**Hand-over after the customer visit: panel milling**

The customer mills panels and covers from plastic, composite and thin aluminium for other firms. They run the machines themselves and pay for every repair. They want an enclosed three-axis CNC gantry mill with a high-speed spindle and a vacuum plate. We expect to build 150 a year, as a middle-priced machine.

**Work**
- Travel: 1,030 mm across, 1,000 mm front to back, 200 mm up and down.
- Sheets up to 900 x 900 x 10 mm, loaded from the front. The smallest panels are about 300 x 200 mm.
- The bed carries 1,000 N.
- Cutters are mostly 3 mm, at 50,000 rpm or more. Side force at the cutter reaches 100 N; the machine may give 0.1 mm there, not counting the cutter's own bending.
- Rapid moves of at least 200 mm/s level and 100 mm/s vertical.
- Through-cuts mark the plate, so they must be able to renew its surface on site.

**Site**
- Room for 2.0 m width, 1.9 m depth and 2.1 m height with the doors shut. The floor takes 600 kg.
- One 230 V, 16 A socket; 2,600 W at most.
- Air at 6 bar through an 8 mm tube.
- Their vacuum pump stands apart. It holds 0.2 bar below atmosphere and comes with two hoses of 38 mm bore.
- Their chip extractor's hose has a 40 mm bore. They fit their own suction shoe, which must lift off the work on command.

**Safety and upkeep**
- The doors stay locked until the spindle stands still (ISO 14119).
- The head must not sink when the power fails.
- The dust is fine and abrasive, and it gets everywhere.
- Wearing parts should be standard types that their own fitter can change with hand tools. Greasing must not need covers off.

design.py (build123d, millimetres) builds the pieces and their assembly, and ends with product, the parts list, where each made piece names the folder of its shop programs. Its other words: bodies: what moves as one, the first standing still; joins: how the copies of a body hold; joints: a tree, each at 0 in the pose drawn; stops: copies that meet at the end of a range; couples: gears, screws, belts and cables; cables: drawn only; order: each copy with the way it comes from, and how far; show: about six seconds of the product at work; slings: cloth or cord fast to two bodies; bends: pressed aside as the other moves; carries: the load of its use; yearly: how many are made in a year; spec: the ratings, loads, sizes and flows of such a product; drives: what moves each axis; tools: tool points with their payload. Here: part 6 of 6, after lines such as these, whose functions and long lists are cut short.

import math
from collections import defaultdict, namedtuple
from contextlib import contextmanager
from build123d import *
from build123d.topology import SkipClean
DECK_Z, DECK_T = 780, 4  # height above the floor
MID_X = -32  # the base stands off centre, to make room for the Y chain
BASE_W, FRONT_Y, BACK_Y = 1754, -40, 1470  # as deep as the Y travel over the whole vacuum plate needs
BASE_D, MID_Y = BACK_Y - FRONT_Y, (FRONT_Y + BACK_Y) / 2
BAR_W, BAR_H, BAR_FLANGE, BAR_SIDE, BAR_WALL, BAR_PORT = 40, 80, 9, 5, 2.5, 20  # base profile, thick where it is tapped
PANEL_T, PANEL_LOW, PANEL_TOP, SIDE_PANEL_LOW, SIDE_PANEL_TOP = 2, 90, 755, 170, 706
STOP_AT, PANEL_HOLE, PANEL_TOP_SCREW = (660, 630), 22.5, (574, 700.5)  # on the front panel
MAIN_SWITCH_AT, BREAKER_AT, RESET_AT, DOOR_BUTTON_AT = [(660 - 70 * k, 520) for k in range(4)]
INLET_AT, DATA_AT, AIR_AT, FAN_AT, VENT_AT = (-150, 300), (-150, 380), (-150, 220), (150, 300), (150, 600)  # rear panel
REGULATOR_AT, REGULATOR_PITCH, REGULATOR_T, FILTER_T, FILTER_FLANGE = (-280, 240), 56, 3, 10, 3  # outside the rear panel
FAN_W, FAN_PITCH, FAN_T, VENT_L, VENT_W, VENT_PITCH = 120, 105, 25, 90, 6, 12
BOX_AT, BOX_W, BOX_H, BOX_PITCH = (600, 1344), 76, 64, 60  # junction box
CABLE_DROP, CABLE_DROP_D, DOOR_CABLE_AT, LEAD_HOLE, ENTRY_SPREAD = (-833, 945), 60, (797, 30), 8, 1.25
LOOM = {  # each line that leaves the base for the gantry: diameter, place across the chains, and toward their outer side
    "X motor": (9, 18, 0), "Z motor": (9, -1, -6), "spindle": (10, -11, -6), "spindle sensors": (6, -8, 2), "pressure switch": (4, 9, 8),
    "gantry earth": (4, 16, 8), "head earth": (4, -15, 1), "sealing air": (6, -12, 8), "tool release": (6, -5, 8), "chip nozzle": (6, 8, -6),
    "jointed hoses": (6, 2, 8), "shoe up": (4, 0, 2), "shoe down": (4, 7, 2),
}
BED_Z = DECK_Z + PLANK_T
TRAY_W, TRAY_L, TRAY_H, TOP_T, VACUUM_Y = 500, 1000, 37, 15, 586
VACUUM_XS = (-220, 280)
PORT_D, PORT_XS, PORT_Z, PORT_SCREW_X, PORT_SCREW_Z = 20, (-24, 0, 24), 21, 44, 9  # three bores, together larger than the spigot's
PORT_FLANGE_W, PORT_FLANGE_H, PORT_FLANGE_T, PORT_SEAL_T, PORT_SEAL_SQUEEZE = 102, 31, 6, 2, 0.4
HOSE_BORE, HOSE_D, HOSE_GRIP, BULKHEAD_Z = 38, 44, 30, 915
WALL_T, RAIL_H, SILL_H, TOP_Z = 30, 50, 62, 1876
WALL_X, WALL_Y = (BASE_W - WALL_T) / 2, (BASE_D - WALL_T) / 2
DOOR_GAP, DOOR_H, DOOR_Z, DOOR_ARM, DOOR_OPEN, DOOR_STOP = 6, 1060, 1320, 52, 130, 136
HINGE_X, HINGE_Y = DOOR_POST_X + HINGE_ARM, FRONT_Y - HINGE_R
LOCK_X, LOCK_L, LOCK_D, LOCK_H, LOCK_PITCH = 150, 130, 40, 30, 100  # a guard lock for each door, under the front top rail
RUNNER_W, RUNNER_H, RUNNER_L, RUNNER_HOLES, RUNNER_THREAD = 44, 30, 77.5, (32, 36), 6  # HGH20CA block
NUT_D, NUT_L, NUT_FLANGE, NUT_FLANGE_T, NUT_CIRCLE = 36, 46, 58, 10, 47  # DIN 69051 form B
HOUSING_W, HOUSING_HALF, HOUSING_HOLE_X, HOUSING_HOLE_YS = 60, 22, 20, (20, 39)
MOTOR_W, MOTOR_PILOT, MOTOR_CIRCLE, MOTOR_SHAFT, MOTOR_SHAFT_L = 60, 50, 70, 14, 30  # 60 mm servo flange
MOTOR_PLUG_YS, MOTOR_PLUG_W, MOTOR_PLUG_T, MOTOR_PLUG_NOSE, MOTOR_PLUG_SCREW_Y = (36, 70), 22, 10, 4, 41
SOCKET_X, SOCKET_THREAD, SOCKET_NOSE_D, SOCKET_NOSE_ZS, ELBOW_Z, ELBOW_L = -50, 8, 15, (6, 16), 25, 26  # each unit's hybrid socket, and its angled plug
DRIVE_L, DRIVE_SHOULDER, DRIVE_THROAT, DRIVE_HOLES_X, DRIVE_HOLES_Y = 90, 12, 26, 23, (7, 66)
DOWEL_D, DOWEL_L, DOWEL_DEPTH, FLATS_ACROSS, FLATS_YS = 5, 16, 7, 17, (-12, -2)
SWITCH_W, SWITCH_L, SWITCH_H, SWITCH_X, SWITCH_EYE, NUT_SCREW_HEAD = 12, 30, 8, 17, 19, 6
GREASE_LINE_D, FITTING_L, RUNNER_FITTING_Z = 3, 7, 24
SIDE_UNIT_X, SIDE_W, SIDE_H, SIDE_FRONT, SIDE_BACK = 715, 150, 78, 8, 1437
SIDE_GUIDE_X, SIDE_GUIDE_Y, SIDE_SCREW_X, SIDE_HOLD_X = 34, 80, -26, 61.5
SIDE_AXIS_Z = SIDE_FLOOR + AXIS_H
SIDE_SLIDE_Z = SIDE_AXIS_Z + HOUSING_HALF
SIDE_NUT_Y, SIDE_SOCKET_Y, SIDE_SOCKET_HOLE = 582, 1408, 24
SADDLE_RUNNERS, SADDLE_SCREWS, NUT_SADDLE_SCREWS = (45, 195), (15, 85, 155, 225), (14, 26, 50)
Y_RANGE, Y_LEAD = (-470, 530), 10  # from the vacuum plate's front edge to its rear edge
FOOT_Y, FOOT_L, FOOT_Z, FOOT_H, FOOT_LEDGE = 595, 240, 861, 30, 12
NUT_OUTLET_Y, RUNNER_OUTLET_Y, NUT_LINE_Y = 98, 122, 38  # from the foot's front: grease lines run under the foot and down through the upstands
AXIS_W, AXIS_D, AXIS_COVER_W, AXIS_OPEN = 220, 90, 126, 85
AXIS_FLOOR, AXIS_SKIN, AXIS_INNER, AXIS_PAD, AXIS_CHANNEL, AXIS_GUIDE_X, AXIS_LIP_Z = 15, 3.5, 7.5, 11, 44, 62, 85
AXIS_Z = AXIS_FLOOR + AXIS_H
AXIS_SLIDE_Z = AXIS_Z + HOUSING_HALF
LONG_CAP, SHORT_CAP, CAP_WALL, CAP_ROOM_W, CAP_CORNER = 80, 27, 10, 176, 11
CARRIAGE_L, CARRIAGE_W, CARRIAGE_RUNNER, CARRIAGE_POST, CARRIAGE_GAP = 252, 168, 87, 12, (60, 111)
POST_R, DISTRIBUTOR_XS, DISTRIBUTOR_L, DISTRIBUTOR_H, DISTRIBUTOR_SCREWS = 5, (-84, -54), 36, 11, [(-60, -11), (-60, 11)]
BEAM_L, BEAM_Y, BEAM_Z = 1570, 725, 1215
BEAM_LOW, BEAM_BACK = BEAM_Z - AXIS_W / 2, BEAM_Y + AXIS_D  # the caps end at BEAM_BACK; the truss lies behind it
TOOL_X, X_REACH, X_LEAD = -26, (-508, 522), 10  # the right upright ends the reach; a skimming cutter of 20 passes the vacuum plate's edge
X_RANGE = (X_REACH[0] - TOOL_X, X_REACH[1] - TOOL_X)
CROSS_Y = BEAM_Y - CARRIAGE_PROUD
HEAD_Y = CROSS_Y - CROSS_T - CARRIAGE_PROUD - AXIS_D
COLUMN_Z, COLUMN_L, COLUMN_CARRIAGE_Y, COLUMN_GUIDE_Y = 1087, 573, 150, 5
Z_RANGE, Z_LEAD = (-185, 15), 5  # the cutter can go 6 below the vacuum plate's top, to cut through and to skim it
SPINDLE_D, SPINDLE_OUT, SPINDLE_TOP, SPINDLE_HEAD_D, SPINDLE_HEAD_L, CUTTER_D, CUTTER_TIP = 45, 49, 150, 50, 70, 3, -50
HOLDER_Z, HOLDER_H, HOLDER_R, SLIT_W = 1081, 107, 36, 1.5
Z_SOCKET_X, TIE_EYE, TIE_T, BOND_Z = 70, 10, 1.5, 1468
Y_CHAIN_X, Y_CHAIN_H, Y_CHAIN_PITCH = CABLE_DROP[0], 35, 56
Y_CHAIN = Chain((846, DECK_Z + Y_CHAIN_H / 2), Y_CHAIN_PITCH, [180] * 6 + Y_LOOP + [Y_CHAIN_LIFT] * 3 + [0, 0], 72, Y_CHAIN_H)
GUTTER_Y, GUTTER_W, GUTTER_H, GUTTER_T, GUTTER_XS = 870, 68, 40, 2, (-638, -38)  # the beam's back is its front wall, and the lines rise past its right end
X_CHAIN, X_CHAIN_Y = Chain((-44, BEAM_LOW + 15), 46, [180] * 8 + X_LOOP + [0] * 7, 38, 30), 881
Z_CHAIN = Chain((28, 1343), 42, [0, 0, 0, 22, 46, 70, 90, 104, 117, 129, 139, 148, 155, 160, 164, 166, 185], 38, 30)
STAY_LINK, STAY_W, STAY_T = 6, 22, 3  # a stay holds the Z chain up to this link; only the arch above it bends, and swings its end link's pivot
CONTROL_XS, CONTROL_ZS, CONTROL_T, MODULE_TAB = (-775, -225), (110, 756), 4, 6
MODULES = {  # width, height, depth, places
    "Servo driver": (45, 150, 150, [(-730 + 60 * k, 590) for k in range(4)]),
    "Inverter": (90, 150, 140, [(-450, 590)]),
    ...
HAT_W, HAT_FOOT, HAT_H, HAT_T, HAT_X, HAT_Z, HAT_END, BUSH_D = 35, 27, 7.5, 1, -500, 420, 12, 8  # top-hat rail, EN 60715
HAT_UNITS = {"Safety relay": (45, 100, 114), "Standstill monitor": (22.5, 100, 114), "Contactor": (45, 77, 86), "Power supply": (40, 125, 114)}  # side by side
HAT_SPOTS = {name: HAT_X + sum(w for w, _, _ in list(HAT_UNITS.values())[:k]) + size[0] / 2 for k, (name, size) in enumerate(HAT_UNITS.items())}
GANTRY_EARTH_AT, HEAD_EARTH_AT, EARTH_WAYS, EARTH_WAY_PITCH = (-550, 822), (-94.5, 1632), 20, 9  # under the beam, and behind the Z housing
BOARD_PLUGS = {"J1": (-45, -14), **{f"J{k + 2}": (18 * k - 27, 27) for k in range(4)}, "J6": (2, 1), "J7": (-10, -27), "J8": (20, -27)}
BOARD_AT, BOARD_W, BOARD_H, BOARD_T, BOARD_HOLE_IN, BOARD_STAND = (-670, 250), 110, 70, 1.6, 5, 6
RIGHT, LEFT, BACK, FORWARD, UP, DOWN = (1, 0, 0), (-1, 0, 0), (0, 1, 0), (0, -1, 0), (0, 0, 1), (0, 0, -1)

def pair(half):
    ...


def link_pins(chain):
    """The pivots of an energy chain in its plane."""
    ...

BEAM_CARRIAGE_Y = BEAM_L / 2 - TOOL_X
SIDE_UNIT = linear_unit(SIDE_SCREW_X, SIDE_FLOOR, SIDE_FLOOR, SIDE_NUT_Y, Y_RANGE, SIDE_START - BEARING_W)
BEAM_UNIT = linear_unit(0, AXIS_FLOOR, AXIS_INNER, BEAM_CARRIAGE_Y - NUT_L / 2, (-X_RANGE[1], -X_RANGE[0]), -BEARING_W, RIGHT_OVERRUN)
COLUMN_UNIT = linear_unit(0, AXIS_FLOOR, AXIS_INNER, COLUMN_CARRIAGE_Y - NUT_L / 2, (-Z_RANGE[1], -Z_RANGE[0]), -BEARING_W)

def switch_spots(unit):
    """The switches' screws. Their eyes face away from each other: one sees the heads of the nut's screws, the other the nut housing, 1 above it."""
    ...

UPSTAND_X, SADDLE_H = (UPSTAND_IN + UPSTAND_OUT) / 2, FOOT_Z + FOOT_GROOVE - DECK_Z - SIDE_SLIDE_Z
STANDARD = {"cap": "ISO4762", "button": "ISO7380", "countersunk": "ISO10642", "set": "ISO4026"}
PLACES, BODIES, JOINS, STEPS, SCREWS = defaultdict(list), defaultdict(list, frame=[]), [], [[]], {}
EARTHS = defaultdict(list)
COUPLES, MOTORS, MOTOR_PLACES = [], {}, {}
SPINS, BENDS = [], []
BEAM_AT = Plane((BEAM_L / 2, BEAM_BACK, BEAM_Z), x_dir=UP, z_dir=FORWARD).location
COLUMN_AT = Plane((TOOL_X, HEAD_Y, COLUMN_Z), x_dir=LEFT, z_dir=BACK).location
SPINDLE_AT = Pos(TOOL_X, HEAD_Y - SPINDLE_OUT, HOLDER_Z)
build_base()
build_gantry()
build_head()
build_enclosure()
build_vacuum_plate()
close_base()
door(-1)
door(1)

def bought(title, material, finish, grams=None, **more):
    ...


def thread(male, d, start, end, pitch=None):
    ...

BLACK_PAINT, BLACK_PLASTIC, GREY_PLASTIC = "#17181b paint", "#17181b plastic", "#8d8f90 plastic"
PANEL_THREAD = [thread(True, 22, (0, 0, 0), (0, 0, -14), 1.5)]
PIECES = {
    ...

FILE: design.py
    "Fan": bought("fan 120 x 25, 24 V 3 W", "PBT-GF30", BLACK_PLASTIC, 140),
    "Emergency stop": bought("emergency stop button 22 mm, two contacts", "PA6", "#c0281e plastic", threads=PANEL_THREAD),
    "Main switch": bought("main switch 230 V 16 A, 22 mm", "PA6", BLACK_PLASTIC, threads=PANEL_THREAD),
    "Mains inlet": bought("mains inlet IEC 60320 C20, 230 V 16 A with earth, with insulating boot", "PA6", BLACK_PLASTIC),
    "Data socket": bought("Ethernet panel socket, 22 mm", "PA6", BLACK_PLASTIC, threads=PANEL_THREAD),
    "Air inlet": bought("bulkhead air coupling M22, for 8 mm tube", "brass", "nickel", threads=PANEL_THREAD),
    "Panel nut": bought("panel nut M22x1.5", "brass", "nickel", threads=[thread(False, 22, (0, 0, 0), (0, 0, 5), 1.5)]),
    "Lock washer": bought("toothed lock washer DIN 6798 A 4.3", "steel", "zinc steel"),
    "Grommet": bought(f"grommet for a hole of {LEAD_HOLE} mm", "rubber EPDM", "black rubber"),
    "Deck grommet": bought(f"split cable entry grommet for a hole of {CABLE_DROP_D} mm, IP54", "rubber EPDM", "black rubber"),
    "Dowel pin": {"bought": f"ISO2338 {DOWEL_D}x{DOWEL_L}"},
    **{f"Nut M{m}": {"bought": f"ISO10511 M{m}"} for m in (3, 4, 5)},
    "Washer M5": {"bought": "ISO7089 M5"},
    "Nut M12": {"bought": "ISO4032 M12"},
    "Cover pin": bought("half-length grooved pin ISO 8741 4 x 16, grooved end in the cap", "steel", "steel"),
    **{name: {"bought": f"{STANDARD[kind]} M{m}x{length}", "finish": "zinc steel"} for name, (kind, m, length) in SCREWS.items()},
}

# ---------------------------------------------------------------- Cables and tubes
# 230 V, 16 A: mains inlet, main switch, breaker; then the power supply, and through the contactor the four servo drivers and the inverter.
#   All these cables have 1.5 mm2 cores.
# Earth goes from the inlet to the earth bar, and from there by a wire of its own to each servo driver, the inverter and the power supply, and to a stud
#   on the control plate, the frame, the deck, each panel and each floor pan. Two 2.5 mm2 wires run through the chains to studs on the beam and the
#   Z housing; a short one bonds the spindle to that housing. Each motor also has an earth core from its driver.
# 24 V, 5 A from the power supply: motion controller, safety relay, standstill monitor, interface board, fan, and the logic of the four servo drivers.
#   So the drivers stay awake when the contactor drops; with the absolute encoders no axis is ever homed.
# Left Y, right Y, X and Z motor (2.8 A, 8.5 A peak): servo drivers 1 to 4, each by one 9 mm hybrid cable (4 x 0.75 mm2, encoder pairs, switch cores)
#   with a plug for its unit's socket; inside the unit a 7 mm lead goes on to the motor's plug.
# Z brake (24 V, 0.3 A): output J7 of the interface board, through a contact of the safety relay, by two more cores of the Z motor's cable.
#   It is released whenever the Z driver holds its axis, whatever the limit switches say.
# Limit switches: two for each unit, by 3 mm leads to its socket; each has a 24 V input of its own, through J2 to J5 of the interface board.
#   A tripped switch bars only the way toward it, so the axis can be driven back.
# Spindle (90 V, 5 A): inverter, 10 mm screened cable; its thermistor and speed sensor: inverter, 6 mm cable. The standstill monitor listens to its phases.
# Pressure switch: an input of the motion controller, 4 mm cable. The junction box takes a tool-length probe to another.
# Doors: two guard locks (24 V, 0.3 A each), 6 mm cable to the safety relay. Springs keep them locked, also when the mains fail. The door button has the
#   controller stop axes and spindle; only when the monitor finds the spindle at rest does the relay close the Z brake, take the torque off the servos
#   and the inverter, and release the locks. The contactor stays in.
# Emergency stop: safety relay. At once it dumps the air and has all drives brake; after 0.3 s it closes the Z brake and takes the torque off the servos,
#   after 7 s off the inverter, and drops the contactor. After a stop or an open door nothing starts until the reset button is pressed.
# Air, 6 bar: filter regulator, air inlet, valve block. Its dump valve (output J8 of the interface board, through the safety relay) feeds the sealing air;
#   the motion controller switches its four valves for tool release, chip nozzle, jointed hoses (6 mm tubes) and lift cylinder (two 4 mm tubes).
# Grease: 3 mm lines lead from the block on each gantry foot, and from the distributor under each carriage, to every guide block and ball nut.
# The wires in the base are drawn loose, without their ducts
GREY_CABLE, BLACK_CABLE, EARTH_WIRE, BLUE_TUBE = "#8f8d86 plastic", "black rubber", "#9fb82a plastic", "#2f7fd0 plastic"
GREASE_LINE = "#e6e6e2 plastic"
CONTROL_Y, LOOM_Y, UNDER_DECK_Z = BACK_Y - BAR_W - CONTROL_T, 1220, 680
CABLES = []


def on(body, *points):
    return [(body, Vector(p)) for p in points]


def headings(points):
    """The direction at each point; the longer of its two stretches counts more."""
    steps = [(b - a) * (b - a).length for a, b in zip(points, points[1:])]
    return [(a + b).normalized() for a, b in zip(steps[:1] + steps, steps + steps[-1:])]


def cable(d, finish, way):
    ways = headings([p for _, p in way])
    CABLES.append({"d": d, "finish": finish, "through": [[body, [round(v, 1) for v in p], [round(v, 3) for v in t]] for (body, p), t in zip(way, ways)]})


def within(body, at, *points):
    return on(body, *[(at * Pos(*p)).position for p in points])


def lead(x, y, z):
    """From a terminal that faces the front out to the loom."""
    return on("frame", (x, y, z), (x, (y + LOOM_Y) / 2 + 10, z))


def terminal(name, k=0, aside=0):
    _, h, d, spots = MODULES[name] if name in MODULES else (*HAT_UNITS[name], [(HAT_SPOTS[name], HAT_Z)])
    return lead(MID_X + spots[k][0] + aside, CONTROL_Y - d - 12, spots[k][1] - h / 2 + 12)


def board_plug(name):
    x, y = BOARD_PLUGS[name]
    return lead(MID_X + BOARD_AT[0] + x, CONTROL_Y - BOARD_STAND - BOARD_T, BOARD_AT[1] + y)


def rear_socket(spot, aside=0):
    return lead(MID_X + spot[0] + aside, BACK_Y + PANEL_T - 40, spot[1])


def front_switch(spot, aside=0):
    x, y = MID_X + spot[0] + aside, FRONT_Y - PANEL_T + 40
    return on("frame", (x, y, spot[1]), (x, y + 100, spot[1]), (x - 100, MID_Y, spot[1]))


def wire(d, finish, start, end):
    middle = (start[-1][1] + end[-1][1]) / 2
    cable(d, finish, start + on("frame", (middle.X, min(middle.Y, LOOM_Y) - 30, middle.Z)) + end[::-1])


EARTH_BAR_WAYS = iter([terminal("Earth bar", aside=((EARTH_WAYS - 1) / 2 - k) * EARTH_WAY_PITCH) for k in range(EARTH_WAYS)])
wire(8, BLACK_CABLE, rear_socket(INLET_AT, 4), front_switch(MAIN_SWITCH_AT, 4))
cable(8, BLACK_CABLE, front_switch(MAIN_SWITCH_AT, -4)[:2] + on("frame", (MID_X + (MAIN_SWITCH_AT[0] + BREAKER_AT[0]) / 2, FRONT_Y + 170, BREAKER_AT[1])) + front_switch(BREAKER_AT, 4)[1::-1])
wire(3, EARTH_WIRE, rear_socket(INLET_AT, -4), next(EARTH_BAR_WAYS))
for stud in EARTHS["frame"]:
    start, clear_of = stud.position, (stud * Pos(0, 0, 60)).position
    inward = Vector(0.9 * clear_of.X, LOOM_Y - 40, min(clear_of.Z, UNDER_DECK_Z - 40))
    wire(3, EARTH_WIRE, on("frame", start, clear_of, (clear_of + inward) / 2 - (0, 0, 50 * (clear_of.Z > UNDER_DECK_Z)), inward), next(EARTH_BAR_WAYS))
for end in (terminal("Power supply", aside=16), terminal("Inverter", aside=36), *[terminal("Servo driver", k, -17) for k in range(4)]):
    wire(3, EARTH_WIRE, next(EARTH_BAR_WAYS), end)
wire(7, BLACK_CABLE, front_switch(BREAKER_AT), terminal("Power supply", aside=11))
wire(7, BLACK_CABLE, front_switch(BREAKER_AT, -5), terminal("Contactor", aside=12))
wire(7, BLACK_CABLE, terminal("Contactor", aside=4), terminal("Inverter", aside=25))
for k in range(4):
    wire(7, BLACK_CABLE, terminal("Contactor", aside=-4), terminal("Servo driver", k, 12))
    wire(3, GREY_CABLE, terminal("Safety relay", aside=k - 4), terminal("Servo driver", k, 17))
    wire(3, BLACK_CABLE, terminal("Power supply", aside=5), terminal("Servo driver", k, 4))
    wire(5, GREY_CABLE, terminal("Motion controller", aside=15 * k - 60), terminal("Servo driver", k))
    wire(3, GREY_CABLE, terminal("Servo driver", k, -6), board_plug(f"J{k + 2}"))
wire(5, GREY_CABLE, terminal("Motion controller", aside=10), terminal("Inverter"))
wire(5, GREY_CABLE, terminal("Motion controller", aside=25), rear_socket(DATA_AT))
wire(6, GREY_CABLE, terminal("Motion controller", aside=-70), board_plug("J6"))
wire(3, BLACK_CABLE, terminal("Safety relay", aside=4), board_plug("J7"))
wire(3, BLACK_CABLE, terminal("Safety relay", aside=5), terminal("Servo driver", 3, 7))
wire(3, GREY_CABLE, terminal("Safety relay"), terminal("Motion controller", aside=62))
wire(3, GREY_CABLE, terminal("Safety relay", aside=1), terminal("Inverter", aside=12))
wire(5, GREY_CABLE, terminal("Valve block", aside=-42), terminal("Motion controller", aside=33))
wire(3, BLACK_CABLE, terminal("Safety relay", aside=9), board_plug("J8"))
wire(4, BLACK_CABLE, terminal("Safety relay", aside=12), terminal("Valve block", aside=-27))
wire(5, BLACK_CABLE, terminal("Standstill monitor", aside=5), terminal("Inverter", aside=-15))
wire(3, GREY_CABLE, terminal("Standstill monitor", aside=-5), terminal("Safety relay", aside=16))
for k, end in enumerate((board_plug("J1"), terminal("Motion controller", aside=70), terminal("Safety relay", aside=6), terminal("Standstill monitor"),
                         lead(MID_X + FAN_AT[0] - 58, BACK_Y - FAN_T, FAN_AT[1]))):
    wire(4, BLACK_CABLE, terminal("Power supply", aside=4 * k - 15), end)
wire(4, GREY_CABLE, terminal("Safety relay", aside=2), terminal("Contactor", aside=-12))
wire(5, GREY_CABLE, front_switch(STOP_AT), terminal("Safety relay", aside=-2))
wire(4, GREY_CABLE, front_switch(RESET_AT), terminal("Safety relay", aside=-12))
wire(4, GREY_CABLE, front_switch(DOOR_BUTTON_AT), terminal("Safety relay", aside=-16))
cable(8, BLUE_TUBE, within("frame", Pos(MID_X, BACK_Y + PANEL_T, 0), (REGULATOR_AT[0] + 20, 23, REGULATOR_AT[1]), (REGULATOR_AT[0] + 45, 30, REGULATOR_AT[1]),
                           (AIR_AT[0] - 40, 78, AIR_AT[1] + 10), (AIR_AT[0], 45, AIR_AT[1]), (AIR_AT[0], 18, AIR_AT[1])))
wire(8, BLUE_TUBE, rear_socket(AIR_AT), terminal("Valve block", aside=26))
wire(4, GREY_CABLE, on("frame", (*BOX_AT, DECK_Z + 20), (*BOX_AT, DECK_Z - 20), (*BOX_AT, UNDER_DECK_Z + 40), (BOX_AT[0] - 60, LOOM_Y, UNDER_DECK_Z - 30)), terminal("Motion controller", aside=40))
HEADER_Y, HEADER_Z = FRONT_Y + WALL_T + 4, TOP_Z - (RAIL_H + LOCK_H / 2)

cable(6, GREY_CABLE, on("frame", *[(MID_X + x, HEADER_Y, HEADER_Z) for x in (LOCK_L / 2 - LOCK_X, 0, LOCK_X - LOCK_L / 2)]))
wire(6, GREY_CABLE, on("frame", *[(MID_X + LOCK_X + LOCK_L / 2 + x, HEADER_Y, HEADER_Z + z) for x, z in ((0, 0), (20, 2), (70, 28), (130, 32))],
                       (DOOR_CABLE_AT[0] - 80, HEADER_Y, HEADER_Z + 32), (DOOR_CABLE_AT[0] - 20, HEADER_Y + 8, HEADER_Z + 15),
                       *[(*DOOR_CABLE_AT, z) for z in (HEADER_Z - 50, DECK_Z + 60, DECK_Z - 20, UNDER_DECK_Z)], (770, 70, UNDER_DECK_Z - 45), (700, 200, UNDER_DECK_Z - 50)), terminal("Safety relay", aside=-6))


def unit_leads(name, unit, at, body, hand, to_socket):
    """Inside a unit, on the side of the motor's plug: the motor's lead, and the switches' leads along the floor."""
    x, z, plug_end = unit.x + hand * (MOTOR_W / 2 + 7), unit.floor + (8 if unit is SIDE_UNIT else 2), unit.drive + DRIVE_L + MOTOR_PLUG_YS[1]
    to_socket = within(body, at, *to_socket)
    cable(7, GREY_CABLE, within(body, MOTOR_PLACES[name], *[(-(MOTOR_W + MOTOR_PLUG_T) / 2, MOTOR_PLUG_YS[1] + y, 0) for y in (0, 15)]) + to_socket)
    for (middle, y, _), lift in zip(switch_spots(unit), (0, 3.5)):
        end = middle + hand * SWITCH_W / 2
        cable(3, BLACK_CABLE, to_socket[::-1] + within(body, at, (x, plug_end + 5, z + 4 + lift), (x, plug_end - 40, z + lift), (x, unit.drive + 20, z + lift), (x, y + 30, z + lift),
                                                       (x - 3 * hand, y + 7, unit.floor + 4), ((x + end) / 2, y, unit.floor + 4), (end, y, unit.floor + 4)))


for k, (name, side) in enumerate(zip(("left Y", "right Y"), pair(SIDE_UNIT_X))):
    x, y, z = side + SOCKET_X, SIDE_SOCKET_Y - ELBOW_L, DECK_Z - ELBOW_Z
    unit_leads(name, SIDE_UNIT, Pos(side, 0, DECK_Z), "frame", -1, [(SOCKET_X - 10, SIDE_SOCKET_Y - 22, 38), (SOCKET_X - 3, SIDE_SOCKET_Y - 3, 26), (SOCKET_X, SIDE_SOCKET_Y, SOCKET_THREAD)])
    cable(9, GREY_CABLE, terminal("Servo driver", k, -11) + on("frame", (x * 0.9, LOOM_Y - 70, 600), (x, LOOM_Y - 40, UNDER_DECK_Z - 8), (x, LOOM_Y + 50, UNDER_DECK_Z + 4),
                                                              (x, y - 75, z - 35), (x, y - 25, z), (x, y, z)))
unit_leads("X", BEAM_UNIT, BEAM_AT, "gantry", -1, [(-36, BEAM_L - 10, AXIS_Z - 2), (-42, BEAM_L + 18, AXIS_Z - 4), (SOCKET_X + 1, BEAM_L + 37, 28), (SOCKET_X, BEAM_L + LONG_CAP / 2, SOCKET_THREAD)])
unit_leads("Z", COLUMN_UNIT, COLUMN_AT, "head", 1, [(39, COLUMN_L + 12, AXIS_Z - 4), (54, COLUMN_L + 36, AXIS_Z - 1), (Z_SOCKET_X - 2, COLUMN_L + 56, AXIS_D / 2),
                                                    (Z_SOCKET_X, COLUMN_L + LONG_CAP - SOCKET_THREAD, AXIS_D / 2)])

# Grease lines: under each gantry foot and down through its saddles, and under each carriage.
NUT_FITTING_X, FITTING_GAP = -NUT_FLANGE / 2 - 4, RUNNER_L / 2 + FITTING_L
for side in pair(SIDE_UNIT_X):
    foot, under = Pos(side, FOOT_Y, FOOT_Z), DECK_Z + SIDE_SLIDE_Z - FOOT_Z
    x, y, z = SIDE_SCREW_X + NUT_FITTING_X, SIDE_NUT_Y - FOOT_Y - 2, under - HOUSING_HALF
    cable(GREASE_LINE_D, GREASE_LINE, within("gantry", foot, (0, NUT_OUTLET_Y, FOOT_H), (0, NUT_OUTLET_Y, 13), (0, NUT_OUTLET_Y - 9, 4), (0, NUT_LINE_Y + 6, 4), (-6, NUT_LINE_Y, 4), (8 - UPSTAND_X, NUT_LINE_Y, 6),
                                             (-UPSTAND_X, NUT_LINE_Y, -3), (-UPSTAND_X, NUT_LINE_Y, under), (x - 1, NUT_LINE_Y - 10, z + 6), (x, y + 12, z), (x, y, z)))
    for runner, way in zip(SADDLE_RUNNERS, pair(-1)):
        y, end, z = RUNNER_OUTLET_Y - 1.5 * way, runner + way * FITTING_GAP, under - RUNNER_H + RUNNER_FITTING_Z
        cable(GREASE_LINE_D, GREASE_LINE, within("gantry", foot, (0, y, FOOT_H), (0, y, 13), (9, y, 4), (UPSTAND_X - 8, y, 6), (UPSTAND_X, y, -3), (UPSTAND_X, y, under + 2),
                                                 (UPSTAND_X - 9, y - 3 * way, z), (SIDE_GUIDE_X + 1, end + 10 * way, z), (SIDE_GUIDE_X, end, z)))
for slide in (BEAM_AT * Pos(0, BEAM_CARRIAGE_Y, AXIS_SLIDE_Z), COLUMN_AT * Pos(0, COLUMN_CARRIAGE_Y, AXIS_SLIDE_Z)):
    x, y, z = DISTRIBUTOR_XS[1], CARRIAGE_RUNNER - FITTING_GAP, RUNNER_FITTING_Z - RUNNER_H
    cable(GREASE_LINE_D, GREASE_LINE, within("cross slide", slide, (x, 0, z), (x + 12, -1, z - 2), (NUT_FITTING_X - 2, -10, 4 - HOUSING_HALF), (NUT_FITTING_X, -NUT_L / 2 - 2, -HOUSING_HALF)))
    for way in pair(1):
        cable(GREASE_LINE_D, GREASE_LINE, within("cross slide", slide, *[(-AXIS_GUIDE_X, way * a, z) for a in (DISTRIBUTOR_L / 2, y)]))
        cable(GREASE_LINE_D, GREASE_LINE, within("cross slide", slide, *[(a, way * b, z) for a, b in ((x, 5), (x + 10, 12), (x + 15, y - 9), (x + 26, y + 1), (0, y + 2), (AXIS_GUIDE_X - 3, y + 2))]))


def chain_way(chain, fixed, moving, place):
    pins = link_pins(chain)
    return [(fixed if k < len(pins) / 2 else moving, Vector(place(*pin))) for k, pin in enumerate(pins)]


# The loom's middle line, each point with the direction across the chain.
Z_CHAIN_Y = CROSS_Y + STAY_T + Z_CHAIN.width / 2
LOOM_TO_BEAM = ([(*p, Vector(ENTRY_SPREAD, 0, 0)) for p in on("frame", (Y_CHAIN_X + 30, LOOM_Y - 120, UNDER_DECK_Z - 70), (*CABLE_DROP, UNDER_DECK_Z), (*CABLE_DROP, DECK_Z - 22), (*CABLE_DROP, DECK_Z + 8),
                                                              *[(Y_CHAIN_X, CABLE_DROP[1] - y, DECK_Z + z) for y, z in ((9, 33), (34, 44), (66, 31))])]
                + [(*p, Vector(1.4, 0, 0)) for p in chain_way(Y_CHAIN, "frame", "gantry", lambda y, z: (Y_CHAIN_X, y, z))])
LOOM_TO_HEAD = ([(*on("gantry", p)[0], Vector(across)) for p, across in (((Y_CHAIN_X + 11, 861, 1087), (0.8, -0.8, 0)), ((-792, 872, 1086), FORWARD), ((-640, 872, 1086), FORWARD))]
                + [(*p, Vector(FORWARD)) for p in on("gantry", (-420, GUTTER_Y + 2, 1079), (-190, GUTTER_Y + 2, 1079), (-119, X_CHAIN_Y - 3, 1049), (-34, X_CHAIN_Y, 1044), (-7, X_CHAIN_Y, 1056),
                                                     (2, X_CHAIN_Y, 1084), (-13, X_CHAIN_Y, 1110))
                   + chain_way(X_CHAIN, "gantry", "cross slide", lambda x, z: (x, X_CHAIN_Y, z))]
                + [(*on("cross slide", p)[0], Vector(across)) for p, across in (((-55, X_CHAIN_Y - 3, 1327), (-0.4, -0.9, 0)), ((-33, 861, 1339), (-0.8, -0.6, 0)), ((-27, 828, 1347), LEFT),
                                                                                ((-23, 781, 1349), (-0.9, -0.4, 0)), ((-4, Z_CHAIN_Y + 9, 1346), (-0.5, -0.9, 0)))]
                + [(*p, Vector(FORWARD)) for p in chain_way(Z_CHAIN, "cross slide", "head", lambda x, z: (x, Z_CHAIN_Y, z)) + on("head", (-114, Z_CHAIN_Y, 1687), (-129, Z_CHAIN_Y, 1714))])


def in_loom(name, finish, start, loom, end):
    """A line at its own place in the loom."""
    d, a, b = LOOM[name]
    cable(d, finish, start + [(body, p + across * a + across.cross(t) * b) for (body, p, across), t in zip(loom, headings([p for _, p, _ in loom]))] + end)


def to_head(name, finish, start, *points):
    in_loom(name, finish, start, LOOM_TO_BEAM + LOOM_TO_HEAD, on("head", *points))


X_PLUG_AT = (-BEAM_L / 2 - LONG_CAP / 2, BEAM_BACK + ELBOW_Z, BEAM_Z + SOCKET_X + ELBOW_L)
Z_PLUG_AT = (TOOL_X - Z_SOCKET_X, HEAD_Y + AXIS_D / 2 + ELBOW_L, COLUMN_Z + COLUMN_L + LONG_CAP + ELBOW_Z)
(BEAM_STUD,), (HEAD_STUD, BOND_STUD) = ([stud.position for stud in EARTHS[body]] for body in ("gantry", "head"))
in_loom("X motor", GREY_CABLE, terminal("Servo driver", 2, -11), LOOM_TO_BEAM,
        on("gantry", (-811, 872, 1095), (-818, 896, 1135), (-825, 898, 1205), (-825, 869, 1237), Vector(X_PLUG_AT) + (0, 0, 16), X_PLUG_AT))
in_loom("gantry earth", EARTH_WIRE, next(EARTH_BAR_WAYS), LOOM_TO_BEAM + LOOM_TO_HEAD[:3], on("gantry", (-612, 848, 1090), (-585, 826, 1097), BEAM_STUD))
in_loom("head earth", EARTH_WIRE, next(EARTH_BAR_WAYS), LOOM_TO_BEAM + LOOM_TO_HEAD[:-2], on("head", (-110, 750, 1672), (-120, 730, 1654), HEAD_STUD + (0, 12, 1), HEAD_STUD))
to_head("Z motor", GREY_CABLE, terminal("Servo driver", 3, -11), (-116, 735, 1748), Vector(Z_PLUG_AT) + (0, 22, 0), Z_PLUG_AT)
to_head("spindle", GREY_CABLE, terminal("Inverter", aside=-25), (-134, 738, 1750), (-160, 680, 1772), (-166, 600, 1758), (-143, 578, 1700), (-133, 578, 1618), (-126, 572, 1534),
        (-108, 560, 1461), (-80, 540, 1400), (-57, 521, 1352), (-55, 519, 1319))
to_head("chip nozzle", GREY_CABLE, terminal("Valve block", aside=-18), (-130, 722, 1750), (-150, 675, 1772), (-154, 598, 1762), (-133, 576, 1700), (-123, 576, 1618), (-120, 580, 1520),
        (-108, 565, 1420), (-91, 540, 1326), (-90, 526, 1240), (-100, 522, 1198), (-96, 522, 1177), (-80, 522, 1173))
to_head("spindle sensors", GREY_CABLE, terminal("Inverter", aside=-35), (-143, 736, 1745), (-168, 684, 1762), (-175, 600, 1752), (-148, 588, 1695), (-138, 589, 1618), (-134, 582, 1534),
        (-116, 566, 1455), (-90, 546, 1380), (-76, 540, 1290), (-70, 540, 1225))
to_head("shoe up", "#a3b397 plastic", terminal("Valve block", aside=17), (-112, 738, 1742), (-45, 700, 1756), (14, 616, 1752), (20, 588, 1738), (21, 566, 1700), (30, 552, 1660), (48, 549, 1615),
        (64, 549, 1570), (72, 548, 1521), (80, 544, 1440), (84, 544, 1385), (88, 552, 1362), (90, 560, 1358))
to_head("shoe down", BLACK_CABLE, terminal("Valve block", aside=35), (-110, 730, 1738), (-35, 696, 1750), (40, 620, 1750), (52, 600, 1742), (55, 599, 1700), (70, 598, 1640), (88, 599, 1540), (94, 599, 1495), (98, 590, 1480))
to_head("sealing air", BLUE_TUBE, terminal("Valve block", aside=-9), (-140, 742, 1745), (-134, 690, 1764), (-126, 600, 1756), (-96, 585, 1707), (-82, 594, 1660), (-81, 596, 1629))
to_head("tool release", BLUE_TUBE, terminal("Valve block"), (-136, 734, 1742), (-122, 690, 1758), (-110, 602, 1750), (-70, 586, 1700), (-57, 596, 1672), (-57, 596, 1656))
to_head("jointed hoses", "#3a3a38 plastic", terminal("Valve block", aside=9), (-120, 738, 1748), (-74, 706, 1760), (-64, 600, 1762), (-17, 560, 1770), (58, 540, 1752), (94, 532, 1705),
        (116, 532, 1640), (121, 532, 1590), (119, 532, 1548))
to_head("pressure switch", BLACK_CABLE, terminal("Motion controller", aside=55), (-116, 726, 1738), (-52, 692, 1750), (-10, 610, 1750), (3, 590, 1722), (3, 590, 1691))
cable(3, EARTH_WIRE, on("head", BOND_STUD, BOND_STUD + (-2, -6, -14), (-27, 592, 1385), (-14, 582, 1335), (-8, 574, 1310), (-10, 571, 1301)))
for (x, y, z), reach in (((-109, 566, 1464), 15), ((-84, 549, 1405), 13)):  # two ties round the loom
    cable(3, BLACK_CABLE, on("head", *[(x + reach * math.cos(k * math.pi / 4), y + reach * math.sin(k * math.pi / 4), z + 0.4 * reach * math.cos(k * math.pi / 4)) for k in range(9)]))
cable(6, BLUE_TUBE, on("head", (-81, 596, 1595), (-83, 592, 1565), (-98, 575, 1491), (-84, 556, 1385), (-48, 538, 1330), (-32, 524, 1282), (-14, 524, 1243), (-2, 532, 1216), (-9, 540, 1206)))
cable(6, BLUE_TUBE, on("head", (-57, 596, 1594), (-62, 592, 1570), (-91, 566, 1500), (-56, 556, 1380), (-29, 555, 1345), (-26, 555, 1322)))
cable(4, BLACK_CABLE, on("head", (3, 581, 1675), (-4, 562, 1674), (-24, 562, 1632), (-8, 578, 1563), (-11, 582, 1520), (3, 582, 1477), (0, 578, 1376), (-12, 568, 1330), (-12, 566, 1301)))

SERVO_TORQUE, SERVO_PEAK, SERVO_RPM, EFFICIENCY = 1.27, 3.8, 1500, 0.9


def drive(joint, motor, lead, **more):
    push = 2 * math.pi * EFFICIENCY * 1000 / lead
    return {"joint": joint, "by": MOTORS[motor], "rated": round(SERVO_TORQUE * push), "peak": round(SERVO_PEAK * push), "speed": SERVO_RPM * lead / 60, **more}


TOOL_TIP = [TOOL_X, HEAD_Y - SPINDLE_OUT, HOLDER_Z + CUTTER_TIP]
CUTTING = BED_Z + TRAY_H + TOP_T + 0.5 - TOOL_TIP[2]  # through the work, and half way into an underlay of 1
product = {
    "name": "Enclosed CNC gantry milling machine, 1030 x 1000 x 200 mm",
    "yearly": 150,
    "pieces": PIECES,
    "bodies": dict(BODIES),
    "joins": JOINS,
    "joints": [
        {"name": "Y", "type": "slide", "on": "frame", "moves": "gantry", "at": [SIDE_GUIDE_X - SIDE_UNIT_X, FOOT_Y + FOOT_L / 2, DECK_Z + SIDE_AXIS_Z], "axis": BACK, "range": Y_RANGE},
        {"name": "X", "type": "slide", "on": "gantry", "moves": "cross slide", "at": [TOOL_X, BEAM_BACK - AXIS_Z, BEAM_Z], "axis": RIGHT, "range": X_RANGE},
        {"name": "Z", "type": "slide", "on": "cross slide", "moves": "head", "at": [TOOL_X, HEAD_Y + AXIS_Z, COLUMN_Z + COLUMN_CARRIAGE_Y], "axis": UP, "range": Z_RANGE},
        {"name": "spindle", "type": "hinge", "on": "head", "moves": "spindle", "at": list(SPINDLE_AT.position), "axis": DOWN},
        *SPINS,
        *[{"name": name, "type": "hinge", "on": "frame", "moves": name, "at": [MID_X + side * HINGE_X, HINGE_Y, DOOR_Z], "axis": [0, 0, -side], "range": [DOOR_OPEN - DOOR_STOP, DOOR_OPEN]}
          for name, side in (("left door", -1), ("right door", 1))],
    ],
    # The ball catches hold the doors shut, and the guard locks keep them so.
    "stops": [stop for k, name in ((1, "left door"), (2, "right door")) for stop in (
        {"joint": name, "at": DOOR_OPEN, "between": [f"Door striker-{k}", f"Door catch-{k}"]},
        {"joint": name, "at": DOOR_OPEN - DOOR_STOP, "between": [f"Hinge stile-{k}", f"Front sill-{k}"]})],
    "couples": COUPLES,
    "drives": [drive("Y", "left Y", Y_LEAD), drive("Y", "right Y", Y_LEAD), drive("X", "X", X_LEAD), drive("Z", "Z", Z_LEAD, brake=True),
               {"joint": "spindle", "by": ["Spindle-1", "Spindle shaft-1"], "rated": 0.08, "peak": 0.19, "speed": 360000}],
    "tools": [{"on": "Cutter-1", "at": TOOL_TIP, "payload_kg": 0.1}],
    "bends": BENDS,
    "slings": [["Y energy chain-1", "frame", "gantry"], ["X energy chain-1", "gantry", "cross slide"], ["Z energy chain-1", "cross slide", "head"]],
    "cables": CABLES,
    "carries": [{"on": ["Vacuum top-1", "Vacuum top-2"], "newtons": 1000}],
    "order": STEPS[0],
    "show": [
        {"move": {"left door": DOOR_OPEN, "right door": DOOR_OPEN}, "seconds": 0.8},
        {"move": {"X": -280, "Y": -270, "spindle": 720}, "seconds": 0.8},
        {"move": {"Z": CUTTING, "spindle": 1440}, "seconds": 0.7},
        {"move": {"X": 330, "spindle": 2520}, "seconds": 1},
        {"move": {"Y": 260, "spindle": 3600}, "seconds": 1},
        {"move": {"X": -280, "spindle": 4680}, "seconds": 1},
        {"move": {"Z": 0, "spindle": 5400}, "seconds": 0.6},
        {"move": {"X": 0, "Y": 0, "spindle": 5760}, "seconds": 0.7},
        {"move": {"left door": 0, "right door": 0}, "seconds": 0.7},
    ],
    "spec": {"grams": 450000,
             "volts": 230, "watts": 2600,
             # From each tray's ports to the bulkhead for the pump's hose.
             "flows": [{"of": "air", "bar": 0.2, "bore": 30, "in": [x, VACUUM_Y + TRAY_L / 2 + PORT_FLANGE_T, BED_Z + PORT_Z],
                        "out": [x, MID_Y + WALL_Y - HOSE_GRIP / 2, BULKHEAD_Z]} for x in VACUUM_XS],
             "loads": [{"on": "Spindle-1", "newtons": 100, "way": RIGHT, "at": TOOL_TIP}]},
}
